**Ground penetrating radar rover for bridge decks**

**Who and why**
- Bridge inspection teams need a wheeled survey robot that sounds concrete decks with radar and places every scan on a lidar map.
- Pushed carts keep people in the closed lane and lose the position of the scans.

**Targets**
- Envelope, everything included: 900 mm long, 950 mm wide, 1,300 mm high.
- Mass ready to work: 65 kg at most.
- Speed: 1.2 m/s on the level.
- Climbs a 10% ramp, and holds on it without power.
- Crosses 10 mm joint lips, forwards and backwards, under any load or jolt.
- Turning radius: 1.8 m at the rover's middle.
- Antenna face set by hand anywhere from 10 to 25 mm above the deck.
- Distance measured in steps of 1 mm or finer.
- 24 V supply, 200 W rated drive power, 4 hours of survey on a charge.
- A stop button that cuts drive and steering.
- Outdoor use in dust and spray.

**Instruments it must carry**
- Radar antenna: 165 x 100 x 38 mm, 1.8 kg.
- Radar control unit with screen and its own battery: 346 x 240 x 70 mm, 4.5 kg, four M5 threads at 120 x 196 mm.
- Lidar: 116 mm diameter, 107 mm high, 1.5 kg, four M4 threads on a 98 mm circle. Its 31 degree field, centred on the horizontal, must be clear all round.
- Survey target sphere: 140 mm, M5.
- Satellite antenna: 148 mm, 5/8-11 thread, with open sky.
- Eight small cameras, a depth camera and a 78 mm planar scanner.

**Volume and maker**
- 20 a year.
- Our shop and regular suppliers cover casting, forging, moulding, printing, machining, welding, sheet metal, composites, profiles, springs, rubber, wiring and circuit boards.

# The design

**What the deck asks of the drive**

1. **Size the drive at 65 kg.** The weight is 638 N. A 10% ramp takes 64 N, and rolling at an assumed 3% takes 19 N. On 260 mm tyres that is 83 x 0.13 / 2 = 5.4 N m at each of two driven wheels. To push the front wheels over a 10 mm lip, with half the weight on them, takes 319 x 50/120 = 133 N, or 8.6 N m a wheel, for a moment. Two 100 W gearmotors of 8 N m rated and 20 N m peak cover both. At 100 rpm they give 1.36 m/s.

**Keeping the antenna near the concrete**

2. **Carry it between the axles.** An antenna trailed behind the tyres is easier to reach, but the rover is 780 mm long over them and the antenna's tray is 152 mm. Together they make 932 mm, over the 900 allowed.

3. **Let it float.** The suspension lets the body sink 27 mm. An antenna fixed to the body 10 mm above the deck would strike first. So the tray trails on four 120 mm acetal links, two a side, which keep it level. It rises until it is 45 mm above the ground. Full bump, a 10 mm lip and squashed tyres ask for about 42, so the bump buffers may give 3 for the tray, and 2 for the foot of its box.

4. **Set the gap with two thumb nuts.** On each side a lug of the tray rests through a rubber buffer on a self-locking nut, on an M6 stud under the floor. One turn is 1 mm. The studs end 4 mm above the foot of the antenna's box, so the skid can be set from 5 to 25 mm, and the antenna's face lies 4 mm higher. A 2 mm acetal skid with 45 degree ramps at both ends takes the wear.

**Turning without scrubbing**

5. **Steer the front wheels.** Skid steering needs no linkage. At 65 kg and a friction of 0.8, though, scrubbing asks for 638 x 0.8 x 0.26 = 133 N m. Over the 593 mm track that is about 29 N m a side, more than the motors' 20 N m peak. A crank and two tie rods turn the inner wheel 25 degrees and the outer one 17.

6. **Protect the servo.** A tyre against a step at full lock asks for an estimated 10 N m, still to be tested. The servo stalls at 14.7, so a sprung coupling gives at 12. The crank has its own spindle in two 6001 bearings, so the servo's shaft carries torque only.

**Drive through moving wheels**

7. **Lay the motors lengthwise.** A straight gearmotor with brake and encoder is 162 mm long. Two end to end need 324 mm, and the arm pivots are 200 mm apart. Right-angle gearheads solve this.

8. **Use equal, parallel arms at each corner.** They are 130 mm long and 90 mm apart, so the wheels stay upright. The half shaft's joint centres lie in the planes of the arm pivots, so it swings as a third parallel link and hardly slides. At 20 N m its 9.5 mm core under the keyseat sees 119 MPa, and normalised C45 steel yields at about 196 in shear. The keyseat's notch and fatigue are still to be worked out. The universal joints are rated at 45 N m.

**A frame that carries instruments and keeps sightlines**

9. **Bolt it from 20 mm slotted profile.** A welded frame needs a fixture and correction after welding, and fixes every sensor's place. At 20 a year, profile, slot nuts and 3 mm plates suit better. Four 8 mm bulkheads of 6061-T6 hold the suspension pivots in line.

10. **Put the lidar on a four-post mast.** On the deck, the 240 mm high control unit would hide one side. On the mast its window's centre is 934 mm up and sees over the cameras, 15.5 degrees down. The target sphere stands on top of it.

**Power, stopping and leads**

11. **Carry two 24 V, 20 Ah packs, used one at a time.** Electronics take about 80 W, level driving about 40 W, and brakes and contactor 15 W. One pack lasts 480 / 135 = 3.6 hours, which is too short. Two last 7.1. Separate 12 V packs feed the lidar.

12. **Make the stop fail safe.** The button breaks the contactor's coil circuit, which cuts both motor drivers and the steering converter. The 0.5 N m spring brakes then close. Through 30:1 they hold about 15 N m a wheel, and the ramp needs 4.1. The button sits at the back of the mast, 800 mm up, in open reach from behind and both sides. On the deck the monitor would hang over it.

13. **Measure distance at the right rear wheel.** A 1,000-pulse encoder gives 817 / 1,000 = 0.82 mm a pulse. Its lead hangs in a free loop from a clip on the mast. The 8 mm radar lead runs down the mast and through grommets in deck and floor. It passes close to the motor drivers' supply, so interference is to be tested.

**How it is made**

- Frame: sawn profile, drilled and tapped in jigs.
- Plates, brackets and straps: laser-cut 5052-H32, bent where needed over about one thickness.
- Arms, uprights and bearing housings: milled 6061-T6, with the arms' bush seats reamed in line.
- Axles, hubs and shafts: turned C45, zinc plated.
- Rims: spun from 3 mm sheet. Both halves are the same part, so one former serves all 160 a year.
- Tray, camera housings and hood: nylon powder printing, since 20 rovers a year don't justify moulds.
- Box: laser-cut ABS, its side walls bent hot.
- Bought: gearmotors, servo, dampers, tyres, joints, bearings, encoder, batteries and all electronics but the controller board.

**Assembly and service**

1. Press in bushes and bearings, and slide the slot nuts into the profiles.
2. Join bulkheads, lower rails and gearmotors.
3. Add the suspension corners, inner battery and steering.
4. Raise the floor with its electronics, then fit the side frames with their mast posts, the decks and the bumper.
5. Fit the mast's shelf, instruments and top plate with the stop button, then the antenna float.
6. Fit wheels, distance encoder, cables, hood and box.
7. On blocks, check that each motor, brake and encoder answers on its own side. Then set toe and gap, and calibrate distance.

A wheel comes off by its axle nut, the right rear one after its encoder. The inner battery lifts out through a hatch. Each box wall comes off with the rover standing.

**Check against the brief**

- Length: met, 780 mm, about 800 at full lock.
- Width: met, 777 mm, about 830 at full lock and bump.
- Height: met, 1,137 mm, 1,150 at full droop.
- Mass: estimated at 55 kg, to be weighed.
- Speed: met by calculation, 1.36 m/s.
- Ramp and holding: met by calculation, 5.4 of 8 N m and 4.1 of 15.
- 10 mm lips: met by calculation down to full bump, where the box's foot clears 44 - 26.6 = 17.4 mm. With the tyres squashed it clears about 12, less what the bump buffers give: a jolt over a lip is to be tested. Past 2 mm of give at the wheel, they must be harder or the foot higher. A foot 8 mm lower would clear only 9.4, and about 4 with the tyres squashed. Backwards, the rear ramp lifts the tray up to a friction of 0.66 at the lowest gap, and acetal has about 0.3.
- Turning radius: met, about 1.4 m.
- Antenna face: met, 9 to 29 mm, with the rover at rest. The stop hangs on the sprung body, so the gap changes with load and bounce: how far is to be measured on a survey run.
- Distance steps: met, 0.82 mm. The measured wheel is a driven one, so slip counts as travel. If a taped run shows any, the encoder must move to a front wheel.
- 24 V and 200 W: met, two 24 V motors of 100 W.
- Running time: 7.1 hours by estimate on the level, to be tested. Steady full drive power would give under 3. The radar unit's own battery has yet to be confirmed for 4.
- Stop button: met, by the contactor's two poles.
- Instruments: met, all are mounted, on the thread patterns asked for.
- Lidar view: met, the lowest ray passes about 20 mm over the cameras.
- Open sky: missed. The mast hides the sky behind the satellite antenna up to nearly 80 degrees. The antenna could change places with the target sphere, but its lead would then cross the lidar's view, and the mast would hide the sphere from behind: which does the buyer prefer?
- Dust and spray: to be tested. The wheel bearings rely on their own seals. Most of the bought electronics, the computer, monitor and motor drivers among them, have no stated sealing, and need sealed types or covers first.
- Main fuse: both motors at their 14 A peak, plus electronics, slightly exceed its 30 A. How long it holds is to be tested.

**Shaded antenna**

The model that follows still has the satellite antenna in front of the mast. That holds up its release until the buyer has answered.

design.py (build123d, millimetres) builds the pieces and their assembly, and ends with product, the parts list, where each made piece names the folder of its shop programs. Its other words: bodies: what moves as one, the first standing still; joins: how the copies of a body hold; joints: a tree, each at 0 in the pose drawn; stops: copies that meet at the end of a range; loops: pins that close a linkage; rolls: how it runs on the floor; springs: their two ends; cables: drawn only; order: each copy with the way it comes from, and how far; show: about six seconds of the product at work; along: threaded on before the wire is fixed; yearly: how many are made in a year; spec: the ratings, loads, sizes and flows of such a product; drives: what moves each axis; tools: tool points with their payload. Part 1 of 5:

FILE: design.py
"""Ground penetrating radar rover for bridge decks: Ackermann steering, rear drive, four double-arm suspensions.

The bumper is at -x, the left side with the radar control unit at -y. The origin lies on the floor between the axles.
"""

import math
from collections import namedtuple
from contextlib import contextmanager
from functools import cache

from build123d import *


SIDES = (-1, 1)
SIDE_NAME = {-1: "left", 1: "right"}
UP, DOWN, FORE, AFT = (0, 0, 1), (0, 0, -1), (-1, 0, 0), (1, 0, 0)
PITCH = {3: 0.5, 4: 0.7, 5: 0.8, 6: 1.0, 8: 1.25, 10: 1.5}
CLEAR = {3: 3.4, 4: 4.5, 5: 5.5, 6: 6.6, 8: 9.0}
WASHER_T, LEAD_IN = 1, 0.4
CLINCH = {4: 5.4, 5: 6.4}  # holes for self-clinching nuts
SUNK = {4: 8.96, 5: 11.2}  # heads of ISO 10642
SHEET, THIN, STRAP_T = 3, 2, 1.5  # each is bent over a radius of one thickness or a little more
BEND_R = 4

# Slotted profile 20 x 20, slot 5, for M5 slot nuts
BAR, SLOT, LIP, SLOT_WIDE, SLOT_DEEP, CORE_BORE = 20, 5.2, 1.8, 11, 6.3, 4.2
GUSSET, GUSSET_HOLE = 28, 18

# Wheels: tyre 4.10/3.50-4 at 1.2 bar on a two-part rim
WHEELBASE, TYRE_D, TYRE_W, TREAD_DEEP, TREAD_BLOCKS = 520, 260, 84, 5, 28
FRONT_X, REAR_X, AXLE_Z = -WHEELBASE / 2, WHEELBASE / 2, TYRE_D / 2
BEAD_D, RIM_W, RIM_D, RIM_T, DISH_D = 100, 55, 132, 3, 84
WHEEL_PCD, WHEEL_SCREWS, PILOT_D, VALVE_R, VALVE_HOLE = 48, 6, 26, 41, 12

# Hub stack, measured outward from the plane of the arms' outer pivots
BEARING_BORE, BEARING_D, BEARING_W, SPACER_L = 15, 35, 11, 4  # 6202-2RS
BEARING_SEAT = BEARING_D - 0.02  # N7
SHAFT_D, SHAFT_FIT, HUB_FIT = 12, 0.02, 0.03
YOKE_L, YOKE_D, YOKE_FLOOR, KEY_L = 28, 25, 12, 16
SHAFT_END = YOKE_FLOOR + 0.5
KEY_AT = SHAFT_END + KEY_L / 2
COLLAR_D, COLLAR_T, THROAT_D, INNER_SPACER_D = 20, 4, 29, 21
SEAT_V = YOKE_L + 1 + COLLAR_T
CLIP_V = SEAT_V + 2 * BEARING_W + SPACER_L
CLIP_GROOVE, CLIP_SLOT = 37, 1.6  # DIN 472, 35 x 1.5
NOSE_V, FLANGE_V, RIM_V, HUB_END_V, AXLE_END_V, HUB_KEY_V = 63, 64, 70, 77, 95, 67.5
HUB_D, HUB_BOSS_D, AXLE_THREAD, AXLE_WASHER_T = 62, 22, 10, 4
WHEEL_V = RIM_V + RIM_T

# Suspension: two equal arms to a corner, hanging DROOP degrees under load
ARM, ARM_T, ARM_SPACING, DROOP, PIVOT_Y = 130, 12, 90, 18, 100
BUMP_ANGLE, REBOUND_ANGLE = 12, 6.5  # the buffers touch, and the tyres squash, before the antenna box can land
OUTER_Y = PIVOT_Y + ARM * math.cos(math.radians(DROOP))
DRIVE_Z = AXLE_Z + ARM * math.sin(math.radians(DROOP))
LOWER_Z, UPPER_Z = DRIVE_Z - ARM_SPACING / 2, DRIVE_Z + ARM_SPACING / 2
PIVOT_D, BUSH_D, PIVOT_GAP, LUG, SHOULDER = 6, 8, 1.2, 8, 10  # the gap holds the bush's flange and 0.2 of play
PIVOT_SOCKET, PIVOT_THREAD = 6, 15.5  # a pivot screw's shoulder stands in a socket, which takes the side load off its thread
PIVOT_SCREW, PIN_SCREW = (4, 8), (5, 9.5)  # thread and its length; the smaller leaves a seat wide enough for aluminium, 160 MPa at 2 N m
PIVOT_PIN_L, LONG_PIN_L, DAMPER_PIN_L = 40, 60, 20  # front upper arms; front lower arms and damper tops; rear damper tops
FRONT_DOWEL, REAR_DOWEL_UP, MOTOR_DOWEL_IN, UPRIGHT_LEAD = (60, 213), 26, 6, 0.8
UPRIGHT_HALF, FRONT_INNER, REAR_INNER, BULKHEAD_T = 22, 11, 31, 8
FRONT_OUTER, REAR_OUTER = FRONT_INNER + BULKHEAD_T, REAR_INNER + BULKHEAD_T
FORK_IN, FORK_OUT = UPRIGHT_HALF + PIVOT_GAP, UPRIGHT_HALF + PIVOT_GAP + LUG
DAMPER_TOP, DAMPER_ON_ARM, DAMPER_COLLAR, DAMPER_GLAND, DAMPER_SEAT = (112, 236), 72, 42, 88, 34
SPRING_D, SPRING_COILS = 21, 8.5
SPRING_SIZES = {"Front spring": (2.8, 76), "Rear spring": (3, 77)}  # wire and free length; the collars level the two sides


def damper_length(droop):
    foot = (PIVOT_Y + DAMPER_ON_ARM * math.cos(math.radians(droop)), LOWER_Z - DAMPER_ON_ARM * math.sin(math.radians(droop)))
    return math.dist(DAMPER_TOP, foot)


DAMPER_L, DAMPER_SHUT, DAMPER_OPEN = (damper_length(DROOP + a) for a in (0, -BUMP_ANGLE, REBOUND_ANGLE))
SPRING_L = DAMPER_L - DAMPER_COLLAR - DAMPER_SEAT

# Steering
KINGPIN_V, KINGPIN_BUSH, CARRIER_BAR, KNUCKLE_HALF_W = 12, 10, 18, 14
KINGPIN_Y = OUTER_Y + KINGPIN_V
KNUCKLE_HALF_H = (ARM_SPACING - CARRIER_BAR) / 2 - PIVOT_GAP
STEER_ARM_T, STEER_ARM_UP, STEER_SCREW_V, STEER_BALL = 10, 27, 8, (84, -42)
BALL_W, BALL_POST, BALL_SCREW_HOLE, ROD_END_L, ROD_END_THREAD = 18, 13, 6.1, 30, 12
OUTER_BALL = (FRONT_X + STEER_BALL[0], KINGPIN_Y + STEER_BALL[1], AXLE_Z + STEER_ARM_UP + STEER_ARM_T / 2 + BALL_POST + BALL_W / 2)
CRANK_X, CRANK_Z, CRANK_PCD, CRANK_PILOT, CRANK_T, CRANK_BALL, CRANK_SWING = -114, 247, 22, 9, 6, (-62, 14), 27
INNER_BALL = (CRANK_X + CRANK_BALL[0], CRANK_BALL[1], CRANK_Z - BALL_W / 2)
TIE_ROD_L, TIE_ROD_D, TIE_ROD_THREAD = 148, 8, 18
SERVO_EARS = [(x, y) for x in (-9, 9) for y in (-54, 21)]
BRIDGE_L, BRIDGE_SCREW_X, BRIDGE_Z = 58, 18, 222

# The crank turns on a spindle of its own in two bearings, and the servo drives it through a saver
CRANK_BEARING_D, CRANK_BEARING_W, CRANK_THROAT = 28, 8, 25  # 6001-2RS
CRANK_BEARING_SEAT = CRANK_BEARING_D - 0.02  # N7
CRANK_BLOCK, CRANK_BLOCK_SCREW, CRANK_FLANGE_D, CRANK_FLANGE_T = (56, 34, 19), (22, 10), 30, 5
SAVER_D, SAVER_L, SAVER_GRIP, SAVER_SLIT, SAVER_CLAMP = 34, 29, 17, 1.2, (10, 4, 5.5)  # the last is the seat of its clamp screw
SAVER_TORQUE = 12  # N m: over the 10 that a tyre at a step asks at full lock, under the servo's stall
SERVO_DROP, SERVO_EAR_T, SERVO_SHAFT_D, SERVO_SHAFT_UP = 40, 4, 8, 29
SPLINE_TEETH, SPLINE_ROOT, SPLINE_L = 18, 7.2, 11.5
SERVO_Z = BRIDGE_Z - SHEET - SERVO_DROP - SERVO_EAR_T

# Gearmotors
GEARHEAD, MOTOR_FACE_Y, MOTOR_PILOT, MOTOR_PCD, MOTOR_PLATE_T, MOTOR_PLATE_H, MOTOR_PLATE_SCREW = 60, 62, 36, 48, 8, 64, 16
MOTOR_PLATE_Y = MOTOR_FACE_Y + MOTOR_PLATE_T / 2
MOTOR_STACK = (30, 70, 158, 180, 192)  # ends of angle head, planetary stages, motor, brake and encoder
MOTOR_SCREWS = [(MOTOR_PCD / 2 * x, MOTOR_PCD / 2 * y) for x, y in ((1, 0), (0, 1), (-1, 0), (0, -1))]

# Frame
FLOOR_Z, RAIL_Z, DECK_Z = 124, 260, 280  # undersides of floor, deck rails and deck
FLOOR_TOP, DECK_TOP = FLOOR_Z + SHEET, DECK_Z + SHEET
LOWER_RAIL_Y, DECK_RAIL_Y, POST_Y, BAY_Y = 80, 110, 140, 160
LOWER_RAIL_Z, KEEL_Y, DECK_Y, BAY_OUT = FLOOR_TOP + BAR / 2, LOWER_RAIL_Y + BAR / 2, DECK_RAIL_Y + BAR / 2, BAY_Y + BAR / 2
LOWER_RAIL_X = (FRONT_X + FRONT_OUTER, REAR_X - REAR_OUTER)
DECK_RAIL_X = (-323, 327)
BULKHEAD_X = [x + s * (inner + BULKHEAD_T / 2) for x, inner in ((FRONT_X, FRONT_INNER), (REAR_X, REAR_INNER)) for s in SIDES]
BULKHEAD_FLOOR_Y, FLOOR_RAIL_X = 25, (-200, 120, 195)
FLOOR_NOTCH = (179, 112)  # room to turn and draw the rear lower arms' forward pivot screws
BAY_X, BAY_L, BAY_BAR_Z = 35, 300, 191
BAY_POST_X = [BAY_X + s * (BAY_L - BAR) / 2 for s in SIDES]
BAY_TOP = RAIL_Z - SHEET - BAR
TEE_SCREWS = [(0, 20), (0, -20), (20, 0), (35, 0)]
WING_BAY_X, WING_RAIL_X = [BAY_X + 86 * k for k in (-1.5, -0.5, 0.5, 1.5)], (-70, 140)
NOSE_END, CAMERA_PLATE_END, DECK_END, SHELF_END = -299, -267, 237, 360
NOSE_SCREW_X, DECK_SCREW_X, PANEL_GAP = -310, (-105, 110), 1
HATCH_HALF, HATCH_SCREW_X = 88, (-70, 70)  # the inner pack lifts out here
BUMPER_X, BUMPER_DEEP, BUMPER_Y, BUMPER_TOP, BUMPER_END_Z, BUMPER_LOW = -378, 28, 182, 236, 178, 156
BUMPER_SCREW_X, BUMPER_TOP_Y, BUMPER_LOW_Y, BUMPER_END_Y = BUMPER_X + 16, (-100, 0, 100), (-65, 65), (-165, 165)
TAIL_X, TAIL_Y, TAIL_LOW, TAIL_POST_Y = DECK_RAIL_X[1] + BAR / 2, 185, 150, 140

# Mast
MAST_X, POST_SPAN, MAST_Z, SILL_L = 23, 230, 830, 310
POST_X = [MAST_X + s * POST_SPAN / 2 for s in SIDES]
MAST_PLATE, MAST_TOP = (344, 330), MAST_Z + SHEET
SHELF_Z, SHELF_Y, SHELF_SCREW_DOWN = 500, 128, 17
CAMERA_W, CAMERA_DEEP, CAMERA_SCREW = 40, 26, (8, -8.5)
CAMERAS = [(s * 25, t * 126, 90 + t * 90 - s * t * 22) for t in SIDES for s in SIDES] + [(s * 122, t * 40, 90 + t * 90 - s * t * 55) for t in SIDES for s in SIDES]
RISER_D, RISER_H, RISER_BORE, RISER_PCD = 70, 33, 40, 55
LIDAR_D, LIDAR_BASE, LIDAR_WINDOW, LIDAR_H, LIDAR_PCD, LIDAR_PLUG_ANGLE = 116, 28, 85, 107, 98, -46
LIDAR_SEAT_D, LIDAR_SEAT_T = 118, 12
LIDAR_Z = MAST_TOP + RISER_H + LIDAR_SEAT_T
TARGET_D, TARGET_FOOT_D, TARGET_FOOT_H, TARGET_PLATE_D, TARGET_PLATE_T = 140, 36, 8, 92, 5
MAST_CABLE_HOLES = [(s * 34, t * 82) for s in SIDES for t in SIDES] + [(93, -86)]  # the last for the lidar's lead
STOP_BUTTON_X, STOP_BUTTON_DOWN, STOP_BRACKET = 188, 30, (60, 26, 50)  # the button looks aft from under the mast plate; its bracket's width, foot and drop

# Radar control unit and monitor
UNIT_Z, UNIT_W, UNIT_H, UNIT_DEEP, UNIT_BOSS, UNIT_SCREWS, UNIT_BAR_W = 502, 346, 240, 70, 10, (60, 98), 34
PORT_X = {"flap": -95, "encoder": -53, "marker": -24, "radar": 40, "digital": 102}
SCREEN, SCREEN_AT, KEYS_X = (210, 158), (-15, -7), 116
MONITOR, MONITOR_AT, MONITOR_TILT, VESA = (292, 222, 14), (198, 554), 24, 75  # VESA MIS-D 75, M4
MONITOR_SCREW_Z = (512, 562)

# Front sensors
DEPTH_CAMERA_X, SCANNER_X, STAND_H, SCANNER_D, SCANNER_H, SCANNER_PCD = -290, -226, 22, 78, 32, 64
SCANNER_CAP_T, GNSS_POST_D, GNSS_POST_H, GNSS_D = 5, 20, 83, 148
GNSS_THREAD, GNSS_PITCH, GNSS_STUD = 15.875, 25.4 / 11, 18  # 5/8-11 UNC, the survey pole's thread

# Batteries
PACK, PACK_X, INNER_PACK_X, STRAP_W = (125, 165, 58), 322, 0, 20
LIDAR_PACK, HUNG_PACK_X, SHELF_PACK_AT, PAD, PAD_OFFSET = (98, 120, 56), 77, (-38, 35), (50, 80, 8), 10
PACK_STRIP, REAR_STRIP_Y = (90, 18, 5), 60
STRIP_SQUEEZED, PAD_SQUEEZED = 3.5, 6  # the straps press each pack into soft foam
PACK_H, LIDAR_PACK_H = PACK[2] + STRIP_SQUEEZED, LIDAR_PACK[2] + PAD_SQUEEZED
STRAP_SCREW, STRAP_PLAY, STRAP_HOOK = 13, 0.2, 16  # the screw and the play count from the pack's side
SWITCH_AT = (200, -55)
CHARGE_AT = (205, 55)  # the charger's socket, for all four packs
INNER_SOCKET_X, PACK_SOCKET_X = 70, 214  # each traction pack has a plug of its own, the inner one's under the hatch

# Antenna box
BOX_X, BOX_L, BOX_T, BOX_LOW, BOX_OPEN_Y = 39, 178, 4, 44, 118
HANGER_W, HANGER_LIP, HANGER_H, HANGER_PLAY, HANGER_HOLES = 20, 3, 20, 0.2, [38 * k for k in range(-2, 3)]
BOX_Y = BAY_OUT + HANGER_W - HANGER_LIP

# The box's ends are screwed to cleats on its sides, so that each wall comes off the standing rover
BOX_END_LOW, BOX_END_TOP, BOX_END_PLAY, BOX_WINDOW, BOX_WINDOW_AT = 50, 116, 0.5, (70, 44), (123, 82)
CLEAT, CLEAT_Z = (16, 40, 12), 74
CLEAT_Y = BOX_Y - BOX_T - CLEAT[0] / 2

# The antenna's tray trails on four links, from near the box's front. It rests on a stop that sets its gap, and rises off it to FLOAT_TOP
ANTENNA, ANTENNA_PLUG_UP, ANTENNA_GAP, FLOAT_TOP = (100, 165, 38), 20, 10, 45
SKID_T, SKID_RAMP, SKID_SCREW_UP, TRAY_HALF, TRAY_FLOOR, TRAY_CLAMP_X, TRAY_CLAMP_Y = 2, 24, 31, 76, 4, 59, 28
LINK, LINK_W, LINK_T, LINK_DROOP, LINK_X, LINK_Y, LINK_Z, LINK_BORE = 120, 18, 8, 9, -70, 96, (56, 80), 10
LINK_REACH, LINK_DROP = LINK * math.cos(math.radians(LINK_DROOP)), LINK * math.sin(math.radians(LINK_DROOP))
LINK_PLAY, LINK_SLEEVE_L, LINK_SCREW_X = 0.4, 10, (-71, -35)

# The stop: a self-locking thumb nut on a stud under the floor, on either side, carries a lug of the tray on a rubber buffer; a turn is 1 mm of gap
STOP_STUD, STOP_Y, STOP_AHEAD, STOP_NUT, STOP_BUFFER = (6, 75), 128, 16, (24, 10), (22, 11, 8)
STOP_STUDS = [(BOX_X + LINK_X + LINK_REACH - STOP_AHEAD, s * STOP_Y) for s in SIDES]
LUG_UP, LUG_W, LUG_END_Y = 67, 54, 140
STOP_Z = ANTENNA_GAP + LUG_UP - STOP_BUFFER[2]
GAP_RANGE = (5, 25)  # in use; further down the box's flange keeps each nut on its stud, and run right up they lift the tray for a new skid


def link_angle(gap):
    """How far the links have swung up when the skid is so high over the ground."""
    return round(LINK_DROOP - math.degrees(math.asin((LINK_DROP + ANTENNA_GAP - gap) / LINK)), 2)


def stop_setting(gap):
    """How far both thumb nuts are turned for that gap."""
    return {f"{side} stop nut": 360 * (gap - ANTENNA_GAP) / PITCH[STOP_STUD[0]] for side in SIDE_NAME.values()}


# Distance encoder on the right rear wheel
ADAPTER_D, ADAPTER_H, ADAPTER_T, ADAPTER_BORE, SPINDLE_PCD = 62, 61, 11, 23, 33
SPINDLE_FLANGE_D, SPINDLE_FLANGE_T, SPINDLE_L, SPINDLE_STUD = 45, 13, 42, 12
SPINDLE_V = RIM_V + 2 * RIM_T + ADAPTER_H
ENCODER_ARM, ENCODER_ARM_T, ENCODER_W, ENCODER_L, ENCODER_PCD = 95, 10, 38, 26, 36
ENCODER_ARM_V = SPINDLE_V + SPINDLE_FLANGE_T + 2
EYE_AT, EYE_L, EYE_SCREW_Z = (222, 180, 440), 36, 12
P_CLIP_Z, P_CLIP_LEGS = 485, 1.8  # the P-clip that takes any pull on the encoder's lead
ENCODER_ROD_L, ENCODER_ROD_D, ENCODER_ROD_PLAY, ENCODER_ROD_THREAD, CLEVIS_L = 305, 8, 0.08, 18, 24
ENCODER_ROD_IN = 11  # screwed into the clevis

# Controller board, with a keyed socket for each of its cables
BOARD, BOARD_T, BOARD_CORNER, BOARD_AT, BOARD_UP = (130, 54), 1.6, 3, (-14, -120), 15
HOOD, HOOD_WALL, HOOD_NOTCH, HOOD_EAR, HOOD_SCREWS = (138, 59, 50), 1.5, (-22, 48), (20, 21, 4), [(s * 26, -41) for s in SIDES]
LAMP_AT, HOOD_WINDOW_D = (-22.5, -8), 30  # the status lamp, and the window over it
BOARD_HOLES = [(s * (BOARD[0] / 2 - 4.5), t * (BOARD[1] / 2 - 4.5)) for s in SIDES for t in SIDES]
BOARD_ROWS = {21: ("supply", "stop", "contactor", "right brake", "left brake", "right driver"),
              -21: ("servo", "radio", "computer", "right encoder", "left encoder", "left driver")}
BOARD_SOCKETS = {name: (18 * (k - 2.5), y) for y, names in BOARD_ROWS.items() for k, name in enumerate(names)}

# Boxed electrics, each held through its plate by two M4 screws: size, places, the plate that carries it, and its two rows of sockets
Boxed = namedtuple("Boxed", "size places carrier sockets pitch on_lid hung", defaults=[False])
BOXED = {
    "Motor driver": Boxed((76, 52, 30), [(140, -121), (140, 121)], "floor", 2, 56, True),
    "Contactor": Boxed((56, 42, 44), [(-24, 121)], "floor", 3, 18, True),
    "Steering converter": Boxed((64, 58, 20), [(-188, 0)], "floor", 2, 44, True),
    "Converter 12 V": Boxed((64, 58, 20), [(-42, 60)], "hatch", 2, 44, True),
    "Converter 19 V": Boxed((64, 58, 20), [(42, 60)], "hatch", 2, 44, True),
    "Router": Boxed((170, 90, 26), [(0, -55)], "hatch", 4, 20, False),
    "Fuse block": Boxed((66, 44, 30), [(128, 72)], "rear deck", 5, 12, True),
    "Converter 5 V": Boxed((46, 32, 18), [(122, -50)], "rear deck", 2, 28, True),
    "Radio receiver": Boxed((42, 28, 14), [(122, -86)], "rear deck", 2, 24, True),
    "Charge splitter": Boxed((56, 32, 22), [(150, -26)], "rear deck", 3, 18, True, hung=True),
    "Computer": Boxed((110, 110, 72), [(80, 12)], "shelf", 5, 19, False),
    "USB hub": Boxed((96, 36, 20), [(-22, -98)], "shelf", 5, 17, True),
    "Supply buffer": Boxed((90, 56, 40), [(60, -58)], "shelf", 2, 66, True, hung=True),
    "Satellite receiver": Boxed((70, 48, 22), [(50, 102)], "shelf", 2, 50, True, hung=True),
    "Lidar interface": Boxed((56, 36, 24), [(55, -108)], "shelf", 2, 36, True, hung=True),
    "Lidar relay": Boxed((62, 42, 30), [(-65, 100)], "shelf", 4, 14, True, hung=True),
    "Lidar charger": Boxed((96, 60, 30), [(-28, 35)], "shelf", 2, 70, True, hung=True),
}
BOXED_SCREW_IN, SOCKET_IN, SOCKET_DEEP = 10, 8, 3
FLOOR_CABLE_HOLE, DECK_CABLE_HOLE, REAR_CABLE_HOLES = (39, 134), (-112, 70), [(115, 14), (160, 14), (216, 0)]  # the last for the stop button's lead
SHELF_CABLE_HOLES = [(-68, -55), (112, 100), (112, -100)]
CABLE_HOLE_D = 30

# ---------------------------------------------------------------- sketches and features that many pieces share

Bore = namedtuple("Bore", "at way d depth kind")  # kind: drill, sunk (d is the screw's), ream, blind ream, socket (flat floor), lead (a chamfer), tap (blind) or through tap
ON_BASE = (Align.CENTER, Align.CENTER, Align.MIN)


def facing(at, normal, along=None):
    """A place whose z is the normal and whose x runs along."""
    return Location(Plane(origin=at, x_dir=along, z_dir=normal))


def circle_of(diameter, count, start=0):
    turns = [math.radians(start + 360 * k / count) for k in range(count)]
    return [(diameter / 2 * math.cos(a), diameter / 2 * math.sin(a)) for a in turns]


def outline(corners, plane=Plane.XY):
    """A polygon of corners (u, v) or (u, v, radius)."""
    area = sum(a[0] * b[1] - b[0] * a[1] for a, b in zip(corners, corners[1:] + corners[:1]))
    with BuildSketch(plane) as sketch:
        Polygon(*[c[:2] for c in (corners if area > 0 else corners[::-1])], align=None)
        for u, v, radius in (c for c in corners if len(c) > 2):
            fillet(sketch.vertices().sort_by_distance((u, v, 0))[0], radius)
    return sketch.sketch


def across_u(half):
    """The corners and their mirror images on the other side of u = 0."""
    return half + [(-c[0], *c[1:]) for c in half[::-1] if c[0]]


def across_v(half):
    return half + [(c[0], -c[1], *c[2:]) for c in half[::-1] if c[1]]


def bent_corners(line, thickness, radius):
    """The two faces of a sheet whose middle follows the line, as lists of corners."""
    points = [Vector(*p) for p in line]
    ways = [(b - a).normalized() for a, b in zip(points, points[1:])]
    faces = {1: [], -1: []}
    for point, before, after in zip(points, ways[:1] + ways, ways + ways[-1:]):
        mitre = Vector(-before.Y - after.Y, before.X + after.X) / (1 + before.dot(after))
        turn = before.cross(after).Z
        for side, corners in faces.items():
            corner = point + mitre * (side * thickness / 2)
            corners.append((corner.X, corner.Y) + ((radius + thickness * (turn * side < 0),) if abs(turn) > 1e-9 else ()))
    return faces[1], faces[-1]


def bent(line, plane, thickness=SHEET, radius=BEND_R):
    """The section of a bent sheet."""
    left, right = bent_corners(line, thickness, radius)
    return outline(left + right[::-1], plane)


def turned(corners, mode=Mode.ADD):
    """Revolves corners (r, z) about z."""
    revolve(outline(corners, Plane.XZ), Axis.Z, mode=mode)


def rod(at, way, d, length, mode=Mode.ADD):
    with Locations(facing(at, way)):
        Cylinder(d / 2, length, align=ON_BASE, mode=mode)


def block(low, high, mode=Mode.ADD):
    with Locations((Vector(low) + Vector(high)) / 2):
        Box(*(abs(b - a) for a, b in zip(low, high)), mode=mode)


def punch(points, d, plane=Plane.XY, reach=SHEET + 1):
    """Round holes through a sheet that lies on the plane."""
    with BuildSketch(plane) as holes:
        with Locations(*points):
            Circle(d / 2)
    extrude(holes.sketch, amount=reach, both=True, mode=Mode.SUBTRACT)


def pilot(hole):
    """Diameter and depth of the drill that goes ahead of a tap or reamer in a blind hole."""
    return (hole.d - PITCH[hole.d], hole.depth + 3 * PITCH[hole.d]) if hole.kind == "tap" else (hole.d - 0.2, hole.depth + 0.5)


def bore(holes):
    for hole in holes:
        if hole.kind == "sunk":
            with Locations(facing(hole.at, -Vector(hole.way))):
                CounterSinkHole(CLEAR[hole.d] / 2, SUNK[hole.d] / 2, hole.depth, 90)
        elif hole.kind == "lead":
            with Locations(facing(hole.at, hole.way)):
                Cone(hole.d / 2 + hole.depth, hole.d / 2, hole.depth, align=ON_BASE, mode=Mode.SUBTRACT)
        else:
            rod(hole.at, hole.way, hole.d, hole.depth, Mode.SUBTRACT)
        if hole.kind in ("tap", "blind ream"):
            core, depth = pilot(hole)
            rod(hole.at, hole.way, core, depth, Mode.SUBTRACT)
            with Locations(facing(Vector(hole.at) + Vector(hole.way) * depth, hole.way)):
                Cone(core / 2, 0, 0.3 * core, align=ON_BASE, mode=Mode.SUBTRACT)


def reamed(at, way, d, depth):
    """A reamed hole right through, with a lead-in at each mouth."""
    far = tuple(Vector(at) + Vector(way) * depth)
    return [Bore(at, way, d, depth, "ream"), Bore(at, way, d, LEAD_IN, "lead"), Bore(far, tuple(-v for v in way), d, LEAD_IN, "lead")]


def keyseat(z, shaft_d, width, depth, length):
    """A DIN 6885 keyseat on the +y side of a shaft along z."""
    with BuildSketch(Plane.XZ.offset(depth - shaft_d / 2)) as seat:
        with Locations((0, z)):
            SlotOverall(length, width, rotation=90)
    extrude(seat.sketch, amount=-2 * depth, mode=Mode.SUBTRACT)


def hexagon(across_flats, z, height, mode=Mode.ADD):
    with BuildSketch(Plane.XY.offset(z)) as sketch:
        RegularPolygon(across_flats / 2, 6, major_radius=False)
    extrude(sketch.sketch, amount=height, mode=mode)


def rounded_slab(size, radius, at=(0, 0), z=0, mode=Mode.ADD, plane=Plane.XY):
    with BuildSketch(plane.offset(z)) as sketch:
        with Locations(at):
            RectangleRounded(size[0], size[1], radius)
    extrude(sketch.sketch, amount=size[2], mode=mode)


def boxed_screws(name, at):
    return [(at[0] + s * (BOXED[name].size[0] / 2 - BOXED_SCREW_IN), at[1]) for s in SIDES]


def boxed_sockets(name):
    """The mouths of a unit's sockets with z outward: the left row from front to rear, then the right row."""
    (_, width, height), _, _, count, pitch, on_lid, _ = BOXED[name]
    places = [(pitch * (k - (count - 1) / 2), s) for s in SIDES for k in range(count)]
    return [facing((x, s * (width / 2 - SOCKET_IN), height), UP, AFT) if on_lid else facing((x, s * width / 2, height / 2), (0, s, 0), AFT) for x, s in places]


def boxed_holes(carrier):
    return [p for name, unit in BOXED.items() if unit.carrier == carrier for at in unit.places for p in boxed_screws(name, at)]


def left_and_right(xs, y):
    return [(x, s * y) for x in xs for s in SIDES]


# ---------------------------------------------------------------- profiles, each along z from 0

def profile_corners():
    half, shelf = BAR / 2, BAR / 2 - LIP
    knee, floor = shelf - 1.6, half - SLOT_DEEP
    slot = [(half, SLOT / 2), (shelf, SLOT / 2), (shelf, SLOT_WIDE / 2), (knee, SLOT_WIDE / 2), (floor, SLOT_WIDE / 2 - (knee - floor))]
    side = [(half, 1 - half)] + [(u, -v) for u, v in slot] + slot[::-1] + [(half, half - 1)]
    return [(u * c - v * s, u * s + v * c) for c, s in ((1, 0), (0, 1), (-1, 0), (0, -1)) for u, v in side]


def end_taps(length, ends=(0, 1)):
    return [Bore((0, 0, end * length), DOWN if end else UP, 5, 16, "tap") for end in ends]


def cross_holes(heights, way=FORE):
    return [Bore((-way[0] * BAR / 2, -way[1] * BAR / 2, z), way, CLEAR[5], BAR, "drill") for z in heights]


def spanning(ends):
    return ends[1] - ends[0]


TAIL_BAR_L, TAIL_POST_L = 2 * TAIL_POST_Y - BAR, RAIL_Z - TAIL_LOW
PROFILES = {  # length and holes
    "Lower rail": (spanning(LOWER_RAIL_X), end_taps(spanning(LOWER_RAIL_X))),
    "Deck rail": (spanning(DECK_RAIL_X), cross_holes([x - DECK_RAIL_X[0] for x in BULKHEAD_X]) + end_taps(spanning(DECK_RAIL_X), [1])),
    "Bay post": (BAY_TOP - FLOOR_TOP, end_taps(0, [0])),
    "Bay rail": (BAY_L, []),
    "Bay bar": (BAY_L - 2 * BAR, []),
    "Mast sill": (SILL_L, cross_holes([(SILL_L + s * POST_SPAN) / 2 for s in SIDES])),
    "Mast post": (MAST_Z - DECK_Z, end_taps(MAST_Z - DECK_Z)),
    "Tail post": (TAIL_POST_L, cross_holes([BAR / 2]) + end_taps(TAIL_POST_L, [1])),
    "Tail rail": (2 * TAIL_Y, cross_holes([TAIL_Y + s * DECK_RAIL_Y for s in SIDES]) + cross_holes([TAIL_Y + s * TAIL_POST_Y for s in SIDES], (0, 1, 0))),
    "Tail bar": (TAIL_BAR_L, end_taps(TAIL_BAR_L)),
}


def profile(name):
    length, holes = PROFILES[name]
    with BuildPart() as bar:
        extrude(outline(profile_corners()), amount=length)
        rod((0, 0, 0), UP, CORE_BORE, length, Mode.SUBTRACT)
        bore(holes)
    return bar.part


def make_lower_rail():
    return profile("Lower rail")


def make_deck_rail():
    return profile("Deck rail")


def make_bay_post():
    return profile("Bay post")


def make_bay_rail():
    return profile("Bay rail")


def make_bay_bar():
    return profile("Bay bar")


def make_mast_sill():
    return profile("Mast sill")


def make_mast_post():
    return profile("Mast post")


def make_tail_post():
    return profile("Tail post")


def make_tail_rail():
    return profile("Tail rail")


def make_tail_bar():
    return profile("Tail bar")


# ---------------------------------------------------------------- sheet metal, underside on z = 0

FLOOR_SCREWS = left_and_right(BULKHEAD_X, BULKHEAD_FLOOR_Y)
FLOOR_BOARD_HOLES = [(BOARD_AT[0] + x, BOARD_AT[1] + y) for x, y in BOARD_HOLES]
FLOOR_HOOD_HOLES = [(BOARD_AT[0] + x, BOARD_AT[1] + y) for x, y in HOOD_SCREWS]
FLOOR_LINK_HOLES = left_and_right([BOX_X + x for x in LINK_SCREW_X], LOWER_RAIL_Y)


def make_floor():
    """The belly plate; its nose rises as a skid to the bumper."""
    lip, rear, bay = BUMPER_LOW - SHEET - FLOOR_Z, REAR_X + REAR_OUTER + 4, BAY_X + BAY_L / 2
    with BuildPart() as floor:
        extrude(bent([(BUMPER_X + 4, lip + SHEET / 2), (-345, lip + SHEET / 2), (-313, SHEET / 2), (rear, SHEET / 2)], Plane.XZ), amount=BAY_OUT, both=True)
        notch = [(bay + 2, FLOOR_NOTCH[1] + 12, 6), (*FLOOR_NOTCH, 6), (FLOOR_NOTCH[0], KEEL_Y, 5)]
        plan = [(BUMPER_X, KEEL_Y), (-185, KEEL_Y, 10), (-130, BAY_OUT - 0.5, 10), (bay + 2, BAY_OUT - 0.5, 4), *notch, (rear, KEEL_Y, 4)]
        extrude(outline(across_v(plan)), amount=2 * lip, both=True, mode=Mode.INTERSECT)
        punch(FLOOR_SCREWS + FLOOR_LINK_HOLES + left_and_right(FLOOR_RAIL_X, LOWER_RAIL_Y) + left_and_right(BAY_POST_X, BAY_Y), CLEAR[5])
        punch([(BUMPER_SCREW_X, y) for y in BUMPER_LOW_Y], CLEAR[5], Plane.XY.offset(lip))
        punch(boxed_holes("floor"), CLEAR[4])
        punch(FLOOR_HOOD_HOLES, CLINCH[5])
        punch(STOP_STUDS, CLEAR[6])
        punch(FLOOR_BOARD_HOLES, CLEAR[3])
        punch([FLOOR_CABLE_HOLE], CABLE_HOLE_D)
    return floor.part


def make_wing_plate():
    """Ties deck rail, mast sill and bay rail together; y runs outward from the deck rail's middle."""
    sill, bay = POST_Y - DECK_RAIL_Y, BAY_Y - DECK_RAIL_Y
    with BuildPart() as plate:
        rounded_slab((SILL_L, bay + BAR, SHEET), 2, (MAST_X, bay / 2))
        punch([(x, 0) for x in WING_RAIL_X] + [(x, sill) for x in POST_X] + [(x, bay) for x in WING_BAY_X], CLEAR[5])
    return plate.part


def make_tee_plate():
    with BuildPart() as plate:
        extrude(outline(across_v([(-10, 32, 2), (10, 32, 2), (10, 10, 2), (45, 10, 2)])), amount=SHEET)
        punch(TEE_SCREWS, CLEAR[5])
    return plate.part


def make_nose_plate():
    """Slopes from the deck rails down to the bumper."""
    drop = BUMPER_TOP - DECK_Z
    with BuildPart() as plate:
        extrude(bent([(BUMPER_X + 3, drop + SHEET / 2), (-347, drop + SHEET / 2), (-326, SHEET / 2), (NOSE_END, SHEET / 2)], Plane.XZ), amount=DECK_Y, both=True)
        punch(left_and_right([NOSE_SCREW_X], DECK_RAIL_Y), CLEAR[5])
        punch([(BUMPER_SCREW_X, y) for y in BUMPER_TOP_Y], CLEAR[5], Plane.XY.offset(drop))
    return plate.part


DEPTH_CAMERA_SCREWS = [(DEPTH_CAMERA_X + 5, s * 20) for s in SIDES]


def make_camera_plate():
    ends = (NOSE_END + PANEL_GAP, CAMERA_PLATE_END)
    with BuildPart() as plate:
        rounded_slab((spanning(ends), 2 * DECK_Y, SHEET), 2, (sum(ends) / 2, 0))
        punch(left_and_right(BULKHEAD_X[:1], DECK_RAIL_Y), CLEAR[5])
        punch(DEPTH_CAMERA_SCREWS, CLEAR[4])
    return plate.part


SCANNER_SCREWS = circle_of(SCANNER_PCD, 4, 45)


def deck_panel(start, end, screws_x):
    rounded_slab((end - start, 2 * DECK_Y, SHEET), 2, ((start + end) / 2, 0))
    punch(left_and_right(screws_x, DECK_RAIL_Y), CLEAR[5])


def make_deck():
    with BuildPart() as deck:
        deck_panel(CAMERA_PLATE_END + PANEL_GAP, -HATCH_HALF - PANEL_GAP, [BULKHEAD_X[1], DECK_SCREW_X[0]])
        punch([(SCANNER_X + x, y) for x, y in SCANNER_SCREWS], CLEAR[3])
        punch([DECK_CABLE_HOLE], CABLE_HOLE_D)
    return deck.part


def make_deck_hatch():
    with BuildPart() as hatch:
        deck_panel(-HATCH_HALF, HATCH_HALF, HATCH_SCREW_X)
        punch(boxed_holes("hatch"), CLEAR[4])
    return hatch.part


def make_rear_deck():
    with BuildPart() as deck:
        deck_panel(HATCH_HALF + PANEL_GAP, DECK_END, [DECK_SCREW_X[1], BULKHEAD_X[2]])
        punch(boxed_holes("rear deck"), CLEAR[4])
        punch([SWITCH_AT], 22.3)  # IEC 60947-5-1 panel hole
        punch([CHARGE_AT], 16.2)  # GX16
        punch(REAR_CABLE_HOLES, CABLE_HOLE_D)
    return deck.part


CROSS_STRAP_X = PACK_X - PACK[0] / 2 - STRAP_SCREW


def make_rear_shelf():
    with BuildPart() as shelf:
        plan = [(DECK_END + PANEL_GAP, DECK_Y, 2), (303, DECK_Y, 3), (303, TAIL_Y, 2), (SHELF_END, TAIL_Y, 2)]
        extrude(outline(across_v(plan)), amount=SHEET)
        punch(left_and_right([BULKHEAD_X[3], PACK_X], DECK_RAIL_Y) + left_and_right([TAIL_X], TAIL_POST_Y), CLEAR[5])
        punch([(CROSS_STRAP_X, 0)], CLINCH[4])
    return shelf.part


def make_bumper():
    """A folded pan with three windows; its front face lies on x = 0, its top on z = 0."""
    low, end, mid, corner = BUMPER_LOW - BUMPER_TOP, BUMPER_END_Z - BUMPER_TOP, THIN / 2, 2 * THIN
    with BuildPart() as bumper:
        web = [(BUMPER_Y - corner - 1, -corner), (BUMPER_Y - corner - 1, -corner - 1), (BUMPER_Y - corner, -corner - 1), (BUMPER_Y - corner, end), (BUMPER_Y - corner - 4, end), (KEEL_Y + 4, low + corner)]
        extrude(outline(across_u(web), Plane.YZ), amount=THIN)
        extrude(bent([(mid, -10), (mid, -mid), (BUMPER_DEEP, -mid)], Plane.XZ, THIN, THIN), amount=BUMPER_Y - corner - 1, both=True)
        extrude(bent([(mid, low + 10), (mid, low + mid), (BUMPER_DEEP, low + mid)], Plane.XZ, THIN, THIN), amount=KEEL_Y, both=True)
        for s in SIDES:
            line = [(mid, s * (BUMPER_Y - 10)), (mid, s * (BUMPER_Y - mid)), (BUMPER_DEEP, s * (BUMPER_Y - mid))]
            extrude(bent(line, Plane.XY.offset(end), THIN, THIN), amount=-end - corner - 1)
            window = [(s * 62, -18, 2), (s * 158, -18, 2), (s * 158, -44, 2), (s * 62, -60, 2)]
            extrude(outline(window, Plane.YZ), amount=THIN, mode=Mode.SUBTRACT)
        rounded_slab((62, 42, THIN), 2, (0, -39), mode=Mode.SUBTRACT, plane=Plane.YZ)
        punch([(BUMPER_SCREW_X - BUMPER_X, y) for y in BUMPER_TOP_Y + BUMPER_END_Y], CLINCH[5])
        punch([(BUMPER_SCREW_X - BUMPER_X, y) for y in BUMPER_LOW_Y], CLINCH[5], Plane.XY.offset(low))
    return bumper.part


CRANK_BLOCK_SCREWS = left_and_right([-CRANK_BLOCK_SCREW[0], CRANK_BLOCK_SCREW[0]], CRANK_BLOCK_SCREW[1])


def make_servo_bridge():
    leg, low = KEEL_Y + SHEET / 2, LOWER_RAIL_Z - BRIDGE_Z + SHEET
    with BuildPart() as bridge:
        extrude(bent(across_u([(leg, low - 9), (leg, SHEET / 2)]), Plane.YZ), amount=BRIDGE_L / 2, both=True)
        punch([(0, 0)], CRANK_THROAT)
        punch([(s * BRIDGE_SCREW_X, low) for s in SIDES], CLEAR[5], Plane.XZ, 2 * leg)
        punch(SERVO_EARS + CRANK_BLOCK_SCREWS, CLEAR[4])
    return bridge.part


def make_link_bracket():
    """Its back lies under the floor, on z = 0, and its two webs carry the front pivots of the antenna's links."""
    web, (front, rear), low = LINK_Y - SHEET / 2, (LINK_SCREW_X[0] - 11, LINK_SCREW_X[1] + 11), FLOOR_Z - LINK_Z[0] + 10
    with BuildPart() as bracket:
        extrude(bent(across_u([(web, low), (web, SHEET / 2)]), Plane.YZ), amount=-front, both=True)
        extrude(outline([(front, 0), (rear, 0), (rear, 20, 6), (LINK_X + 11, low, 8), (front, low, 8)], Plane.XZ), amount=LINK_Y, both=True, mode=Mode.INTERSECT)
        punch(left_and_right(LINK_SCREW_X, LOWER_RAIL_Y), CLEAR[5])
        punch([(LINK_X, FLOOR_Z - z) for z in LINK_Z], CLINCH[5], Plane.XZ, LINK_Y)
    return bracket.part


def make_stop_lug():
    """Lies on the sleeves of the tray's two pivots with z outward, and y is the height over the skid. It has a hole for the stud at each end, and so serves both sides."""
    heights, start = [z for _, z in TRAY_PIVOTS], LINK_Y + LINK_SLEEVE_L
    low, top = heights[0] - 9, LUG_UP + SHEET
    with BuildPart() as lug:
        extrude(bent([(low, SHEET / 2), (top - SHEET / 2, SHEET / 2), (top - SHEET / 2, LUG_END_Y - start)], Plane.YZ), amount=LUG_W / 2, both=True)
        extrude(outline(across_u([(10, low, 5), (LUG_W / 2, heights[1], 8), (LUG_W / 2, top)])), amount=LUG_END_Y, mode=Mode.INTERSECT)
        punch([(0, z) for z in heights], CLEAR[5])
        punch([(s * STOP_AHEAD, STOP_Y - start) for s in SIDES], STOP_BUFFER[1], Plane.XZ.offset(-LUG_UP))
    return lug.part


def camera_place(x, y, turn):
    return Location((x, y, 0), (0, 0, turn))


CAMERA_SCREWS = [tuple((camera_place(*c) * Pos(s * CAMERA_SCREW[0], CAMERA_SCREW[1])).position)[:2] for c in CAMERAS for s in SIDES]
GUSSET_TOP_X = (POST_SPAN + BAR) / 2 + GUSSET_HOLE
LIDAR_STRAP_Y = LIDAR_PACK[1] / 2 + STRAP_SCREW
STOP_BRACKET_SCREWS = left_and_right([-16], 23)
STOP_BRACKET_NUTS = [(STOP_BUTTON_X - MAST_X + x, y) for x, y in STOP_BRACKET_SCREWS]
MAST_PLATE_NUTS = {5: left_and_right([-GUSSET_TOP_X, GUSSET_TOP_X], POST_Y) + STOP_BRACKET_NUTS, 4: left_and_right([HUNG_PACK_X + PAD_OFFSET - MAST_X], LIDAR_STRAP_Y)}


RISER_DOWELS = circle_of(RISER_PCD, 2, 90)  # they set the lidar's heading


def riser_dowel_holes(depth):
    return [hole for x, y in RISER_DOWELS for hole in reamed((x, y, depth), DOWN, 4, depth)]


def make_mast_plate():
    length, width = MAST_PLATE
    with BuildPart() as plate:
        extrude(outline(across_v(across_u([(length / 2, width / 2 - 22, 15), (length / 2 - 22, width / 2, 15)]))), amount=SHEET)
        punch(left_and_right([-POST_SPAN / 2, POST_SPAN / 2], POST_Y), CLEAR[5])
        punch(circle_of(RISER_PCD, 4, 45), CLEAR[4])
        punch(CAMERA_SCREWS, CLEAR[3])
        punch(MAST_CABLE_HOLES, CABLE_HOLE_D)
        with BuildSketch():
            with Locations(*left_and_right([-80, 80], 122)):
                with GridLocations(0, 7, 1, 5):
                    SlotOverall(34, 3.5)
        extrude(amount=SHEET, mode=Mode.SUBTRACT)
        for d, points in MAST_PLATE_NUTS.items():
            punch(points, CLINCH[d])
        bore(riser_dowel_holes(SHEET))
    return plate.part


def make_stop_bracket():
    """Lies under the mast plate, on z = 0; the stop button's panel looks aft, on x = 0."""
    width, foot, drop = STOP_BRACKET
    with BuildPart() as bracket:
        extrude(bent([(-foot, -SHEET / 2), (-SHEET / 2, -SHEET / 2), (-SHEET / 2, -drop)], Plane.XZ), amount=width / 2, both=True)
        extrude(outline(across_u([(width / 2, 0), (width / 2, -drop, 15)]), Plane.YZ), amount=foot, both=True, mode=Mode.INTERSECT)
        punch(STOP_BRACKET_SCREWS, CLEAR[5])
        punch([(0, -STOP_BUTTON_DOWN)], 22.3, Plane.YZ)
    return bracket.part


SHELF_NUTS = [(SHELF_PACK_AT[0] + PAD_OFFSET - MAST_X, SHELF_PACK_AT[1] + s * LIDAR_STRAP_Y) for s in SIDES]


def make_mast_shelf():
    """Hangs between the four posts by the ears of its two flanges."""
    flange, ear = (POST_SPAN + BAR + SHEET) / 2, POST_Y + BAR / 2 - 1
    with BuildPart() as shelf:
        extrude(bent([(-flange, -27), (-flange, SHEET / 2), (flange, SHEET / 2), (flange, -27)], Plane.XZ), amount=ear, both=True)
        end_view = [(SHELF_Y, SHEET), (SHELF_Y, -8), (ear, -8, 2), (ear, -27, 2)]
        extrude(outline(across_u(end_view), Plane.YZ), amount=2 * flange, both=True, mode=Mode.INTERSECT)
        punch([(s * POST_Y, -SHELF_SCREW_DOWN) for s in SIDES], CLEAR[5], Plane.YZ, 2 * flange)
        punch([(x - MAST_X, y) for x, y in boxed_holes("shelf")], CLEAR[4])
        punch([(x - MAST_X, y) for x, y in SHELF_CABLE_HOLES], CABLE_HOLE_D)
        punch(SHELF_NUTS, CLINCH[4])
    return shelf.part


def make_unit_bar():
    with BuildPart() as bar:
        rounded_slab((POST_SPAN + BAR, UNIT_BAR_W, SHEET), 3)
        punch([(s * x, 0) for s in SIDES for x in (POST_SPAN / 2, UNIT_SCREWS[0])], CLEAR[5])
    return bar.part


MONITOR_PLACE = facing((MONITOR_AT[0], 0, MONITOR_AT[1]), (math.cos(math.radians(MONITOR_TILT)), 0, math.sin(math.radians(MONITOR_TILT))), (0, 1, 0))

VESA_HOLES = left_and_right([-VESA / 2, VESA / 2], VESA / 2)


def on_cheek(x, z):
    """A point of the product's side view, in the side view of the monitor's own coordinates."""
    point = (MONITOR_PLACE.inverse() * Pos(x, 0, z)).position
    return point.Y, point.Z


def make_monitor_bracket():
    """The monitor's back lies on z = 0; the cheeks reach forward to the outer faces of the rear posts."""
    cheek, half, front = POST_Y + (BAR + SHEET) / 2, 50, POST_X[1] - BAR / 2
    with BuildPart() as bracket:
        extrude(bent([(-cheek, -100), (-cheek, -SHEET / 2), (cheek, -SHEET / 2), (cheek, -100)], Plane.XZ), amount=2 * half, both=True)
        side = [(half, 0), (half, -18), (*on_cheek(front + BAR + 2, 578), 5), (*on_cheek(front, 578), 3), (*on_cheek(front, 496), 3), (-half, -18), (-half, 0)]
        extrude(outline(side, Plane.YZ), amount=2 * cheek, both=True, mode=Mode.INTERSECT)
        punch([on_cheek(POST_X[1], z) for z in MONITOR_SCREW_Z], CLEAR[5], Plane.YZ, 2 * cheek)
        punch(VESA_HOLES, CLEAR[4])
        for s in SIDES:
            rounded_slab((70, 64, -SHEET), 8, (s * 92, 0), mode=Mode.SUBTRACT)
    return bracket.part


def make_eye_bracket():
    """Lies on the right rear post with z outward, and turns its tab toward the swivel eye."""
    tab, out = EYE_AT[0] - EYE_L - SHEET / 2 - POST_X[1], EYE_AT[1] - POST_Y - BAR / 2
    with BuildPart() as bracket:
        extrude(bent([(-BAR / 2, SHEET / 2), (tab, SHEET / 2), (tab, out + 14)], Plane.XZ), amount=EYE_SCREW_Z + 9, both=True)
        punch([(0, s * EYE_SCREW_Z) for s in SIDES], CLEAR[5])
        punch([(0, out)], CLEAR[8], Plane.YZ.offset(tab))
    return bracket.part


def hat_strap(width, height, screw, hole):
    """A strap over a pack of that width along x; its feet lie on z = 0."""
    leg, mid = (width + STRAP_T) / 2 + STRAP_PLAY, STRAP_T / 2
    with BuildPart() as strap:
        half = [(screw + 8, mid), (leg, mid), (leg, height + mid)]
        extrude(bent(across_u(half), Plane.XZ, STRAP_T, STRAP_T), amount=STRAP_W / 2, both=True)
        punch([(s * screw, 0) for s in SIDES], hole)
    return strap.part


def strap_hook(height, end):
    """An arm from the middle of a strap along y, which hooks over the pack's end."""
    leg, mid = end + math.copysign(STRAP_T / 2 + STRAP_PLAY, end), height + STRAP_T / 2
    extrude(bent([(0, mid), (leg, mid), (leg, mid - STRAP_HOOK)], Plane.YZ, STRAP_T, STRAP_T), amount=STRAP_W / 2, both=True)


def make_pack_strap():
    return hat_strap(PACK[1], PACK_H + STRAP_T, DECK_RAIL_Y, CLEAR[5])


CLAMP_Y, CLAMP_W = LOWER_RAIL_Y - 4, 26


def make_pack_clamp():
    """Its feet stand on a lower rail, which lies toward +y; a tab of its top hooks over the pack's end."""
    end, screw = PACK[1] / 2 - CLAMP_Y, PACK[0] / 2 + STRAP_SCREW
    leg, mid = (PACK[0] + STRAP_T) / 2 + STRAP_PLAY, STRAP_T / 2
    with BuildPart() as clamp:
        extrude(bent(across_u([(screw + 8, mid), (leg, mid), (leg, PACK_H + mid)]), Plane.XZ, STRAP_T, STRAP_T), amount=CLAMP_W / 2, both=True)
        rounded_slab((STRAP_W + 6, CLAMP_W, 2 * PACK_H), 1, (0, end - 4 + CLAMP_W / 2), mode=Mode.SUBTRACT)
        strap_hook(PACK_H, end)
        punch([(s * screw, LOWER_RAIL_Y - CLAMP_Y) for s in SIDES], CLEAR[5])
    return clamp.part


def make_lidar_pack_strap():
    with BuildPart() as strap:
        add(hat_strap(LIDAR_PACK[1], LIDAR_PACK_H, LIDAR_STRAP_Y, CLEAR[4]))
        for s in SIDES:
            strap_hook(LIDAR_PACK_H, PAD_OFFSET + s * LIDAR_PACK[0] / 2)
    return strap.part


def make_pack_pad():
    with BuildPart() as pad:
        rounded_slab(PAD, 5)
    return pad.part


def make_pack_strip():
    with BuildPart() as strip:
        rounded_slab(PACK_STRIP, 3)
    return strip.part


def make_cross_strap():
    """Runs under the pack strap and hooks over the pack's overhanging end."""
    leg, mid, screw = (PACK[0] + STRAP_T) / 2 + STRAP_PLAY, STRAP_T / 2, CROSS_STRAP_X - PACK_X
    with BuildPart() as strap:
        line = [(screw - 6, mid), (-leg, mid), (-leg, PACK_H + mid), (leg, PACK_H + mid), (leg, 4)]
        extrude(bent(line, Plane.XZ, STRAP_T, STRAP_T), amount=STRAP_W / 2, both=True)
        punch([(screw, 0)], CLEAR[4])
    return strap.part


# ---------------------------------------------------------------- bulkheads, arms and uprights

def bulkhead_holes(front):
    """x runs across the rover, y is the height over the floor plate, z the thickness."""
    holes = []
    for s in SIDES:
        def mouth(y, z):
            return s * y, z - FLOOR_TOP, BULKHEAD_T
        fits, screw_holes = [(PIVOT_Y, UPPER_Z, BUSH_D), (*DAMPER_TOP, PIVOT_D)], [(LOWER_RAIL_Y, LOWER_RAIL_Z)]
        if front:
            fits += [(PIVOT_Y, LOWER_Z, PIVOT_D), (*FRONT_DOWEL, 6)]
        else:
            fits += [(PIVOT_Y, LOWER_Z, BUSH_D), (MOTOR_PLATE_Y, DRIVE_Z + REAR_DOWEL_UP, 4)]
            screw_holes += [(MOTOR_PLATE_Y, DRIVE_Z + t * MOTOR_PLATE_SCREW) for t in SIDES]
        holes += [hole for y, z, d in fits for hole in reamed(mouth(y, z), DOWN, d, BULKHEAD_T)]
        holes += [Bore(mouth(y, z), DOWN, CLEAR[5], BULKHEAD_T, "drill") for y, z in screw_holes]
        holes += [Bore((s * DECK_RAIL_Y, RAIL_Z - FLOOR_TOP, BULKHEAD_T / 2), (0, -1, 0), 5, 14, "tap")]
        holes += [Bore((s * BULKHEAD_FLOOR_Y, 0, BULKHEAD_T / 2), (0, 1, 0), 5, DRIVE_Z - FLOOR_TOP - GEARHEAD / 2, "through tap")]
    return holes


def bulkhead(front):
    edge, ear, notch = PIVOT_Y + 10, DECK_Y + 1, KEEL_Y + 1
    half = [(notch, FLOOR_TOP), (notch, LOWER_Z - 10, 6), (edge, LOWER_Z - 10, 8), (edge, 222, 6), (ear, 230, 6), (ear, RAIL_Z, 2), (98, RAIL_Z, 2), (84, 224, 10)]
    with BuildPart() as plate:
        extrude(outline(across_u([(c[0], c[1] - FLOOR_TOP, *c[2:]) for c in half])), amount=BULKHEAD_T)
        with BuildSketch():
            with Locations((0, DRIVE_Z - FLOOR_TOP)):
                SlotOverall(2 * MOTOR_FACE_Y + 3, GEARHEAD + 3)  # the motors pass here
        extrude(amount=BULKHEAD_T, mode=Mode.SUBTRACT)
        bore(bulkhead_holes(front))
    return plate.part


def make_front_bulkhead():
    return bulkhead(True)


def make_rear_bulkhead():
    return bulkhead(False)


MOTOR_PLATE_HOLES = [Bore((x, y, MOTOR_PLATE_T), DOWN, CLEAR[5], MOTOR_PLATE_T, "drill") for x, y in MOTOR_SCREWS]
MOTOR_PLATE_HOLES += [Bore((s * REAR_INNER, t * MOTOR_PLATE_SCREW, MOTOR_PLATE_T / 2), (-s, 0, 0), 5, 10, "tap") for s in SIDES for t in SIDES]
MOTOR_PLATE_HOLES += [Bore((s * REAR_INNER, REAR_DOWEL_UP, MOTOR_PLATE_T / 2), (-s, 0, 0), 4, depth, kind) for s in SIDES for depth, kind in ((MOTOR_DOWEL_IN + 1, "blind ream"), (LEAD_IN, "lead"))]


def make_motor_plate():
    with BuildPart() as plate:
        rounded_slab((2 * REAR_INNER, MOTOR_PLATE_H, MOTOR_PLATE_T), 2)
        rod((0, 0, 0), UP, MOTOR_PILOT, MOTOR_PLATE_T, Mode.SUBTRACT)
        bore(MOTOR_PLATE_HOLES)
    return plate.part


def pivot_sockets(half_width, u, through=None):
    """On both faces: a lead-in, the socket for a pivot screw's shoulder, and its thread, which is blind or goes through so much metal."""
    d = PIVOT_SCREW[0]
    steps = [(d, through, "through tap") if through else (d, PIVOT_THREAD, "tap"), (PIVOT_D, PIVOT_SOCKET, "socket"), (PIVOT_D, LEAD_IN, "lead")]
    return [Bore((s * half_width, u, 0), (-s, 0, 0), *size) for s in SIDES for size in steps]


def pivot_seats(half_width, u):
    return [Bore((half_width, u, 0), FORE, BUSH_D, 2 * half_width, "ream")]


def arm_holes(points):
    return [Bore((s * x, y, ARM_T / 2), DOWN, 4, ARM_T, "drill") for x, y in points for s in SIDES]


# Arms: x runs along the pivots, y from the inner pivot outward. Half of the outline, the windows (y, diameter) and the holes.
ROOT, TIP = -ARM_T / 2, ARM + ARM_T / 2
NECK, REAR_ROOT, STRADDLE = FRONT_INNER - PIVOT_GAP, REAR_INNER - PIVOT_GAP, FRONT_OUTER + PIVOT_GAP + 0.3
STRADDLE_OUT = LONG_PIN_L / 2 - WASHER_T - 0.1  # a shim on each side, and 0.2 of play
FRONT_FORK = [(FORK_OUT, TIP), (FORK_IN, TIP), (FORK_IN, ARM - 35, 6)]
REAR_BOSS = PIVOT_SOCKET + 10
REAR_HORN = [(19, 12, 6), (REAR_ROOT - REAR_BOSS, 5), (REAR_ROOT - REAR_BOSS, ROOT), (REAR_ROOT, ROOT)]
ARMS = {
    "Front upper arm": ([(NECK, ROOT), (NECK, 46, 12), (42, 86, 6), (42, 104, 6), (FORK_OUT, 116, 6), *FRONT_FORK], [],
                        reamed((NECK, 0, 0), FORE, PIVOT_D, 2 * NECK) + pivot_seats(FORK_OUT, ARM) + arm_holes([(36, 98)])),
    "Front lower arm": ([(STRADDLE, 22, 6), (STRADDLE, ROOT), (STRADDLE_OUT, ROOT), (STRADDLE_OUT, 30, 12), (FRONT_OUTER, 48, 12), (FRONT_OUTER, 82, 6), (FORK_OUT, 94, 6), *FRONT_FORK], [(46, 18)],
                        pivot_seats(STRADDLE_OUT, 0) + pivot_sockets(FRONT_OUTER, DAMPER_ON_ARM) + pivot_seats(FORK_OUT, ARM)),
    "Rear upper arm": ([(19, 42, 18), *REAR_HORN, (REAR_ROOT, 34, 15), (24, 58, 30), (FORK_OUT, 96, 20), (FORK_OUT, TIP), (FORK_IN, TIP), (FORK_IN, 108, 15), (9, 72, 9)], [],
                       pivot_sockets(REAR_ROOT, 0, REAR_BOSS) + pivot_seats(FORK_OUT, ARM) + arm_holes([(24.5, 16), (24, 30)])),
    "Rear lower arm": ([(19, 40, 18), *REAR_HORN, (REAR_ROOT, 36, 15), (REAR_OUTER, 58, 12), (REAR_OUTER, 86, 12), (FORK_OUT, 108, 15), (FORK_OUT, TIP), (FORK_IN, TIP), (FORK_IN, ARM - 38, 20)], [(66, 24)],
                       pivot_sockets(REAR_ROOT, 0, REAR_BOSS) + pivot_sockets(REAR_OUTER, DAMPER_ON_ARM) + pivot_seats(FORK_OUT, ARM)),
}


def arm(name):
    half, windows, holes = ARMS[name]
    with BuildPart() as link:
        extrude(outline(across_u(half)), amount=ARM_T / 2, both=True)
        with BuildSketch(Plane.YZ):
            with Locations((ARM / 2, 0)):
                SlotCenterToCenter(ARM, ARM_T)  # both ends are round about their pivots
        extrude(amount=ARM, both=True, mode=Mode.INTERSECT)
        for y, d in windows:
            punch([(0, y)], d, reach=ARM_T)
        bore(holes)
    return link.part


def make_front_upper_arm():
    return arm("Front upper arm")


def make_front_lower_arm():
    return arm("Front lower arm")


def make_rear_upper_arm():
    return arm("Rear upper arm")


def make_rear_lower_arm():
    return arm("Rear lower arm")


# Uprights: z is the axle, from the plane of the outer pivots; y is up.
OUTER_PIVOT_SOCKETS = [hole for t in SIDES for hole in pivot_sockets(UPRIGHT_HALF, t * ARM_SPACING / 2)]
KNUCKLE_HOLES = [Bore((0, t * KNUCKLE_HALF_H, KINGPIN_V), (0, -t, 0), 6, 13, "tap") for t in SIDES]
KNUCKLE_HOLES += [Bore((UPRIGHT_HALF, STEER_ARM_UP, KINGPIN_V + s * STEER_SCREW_V), FORE, CLEAR[5], 2 * UPRIGHT_HALF, "drill") for s in SIDES]
CARRIER_HALF_H = (ARM_SPACING + CARRIER_BAR) / 2
CARRIER_HOLES = OUTER_PIVOT_SOCKETS + [Bore((0, CARRIER_HALF_H, KINGPIN_V), (0, -1, 0), KINGPIN_BUSH, 2 * CARRIER_HALF_H, "ream")]


def upright_blank(half):
    """The chamfers round both faces lead it in between the arms' bushes."""
    with BuildPart() as blank:
        extrude(outline(across_v(half), Plane.ZY), amount=UPRIGHT_HALF, both=True)
        chamfer(blank.faces().filter_by(Plane.YZ).edges(), UPRIGHT_LEAD)
    return blank.part
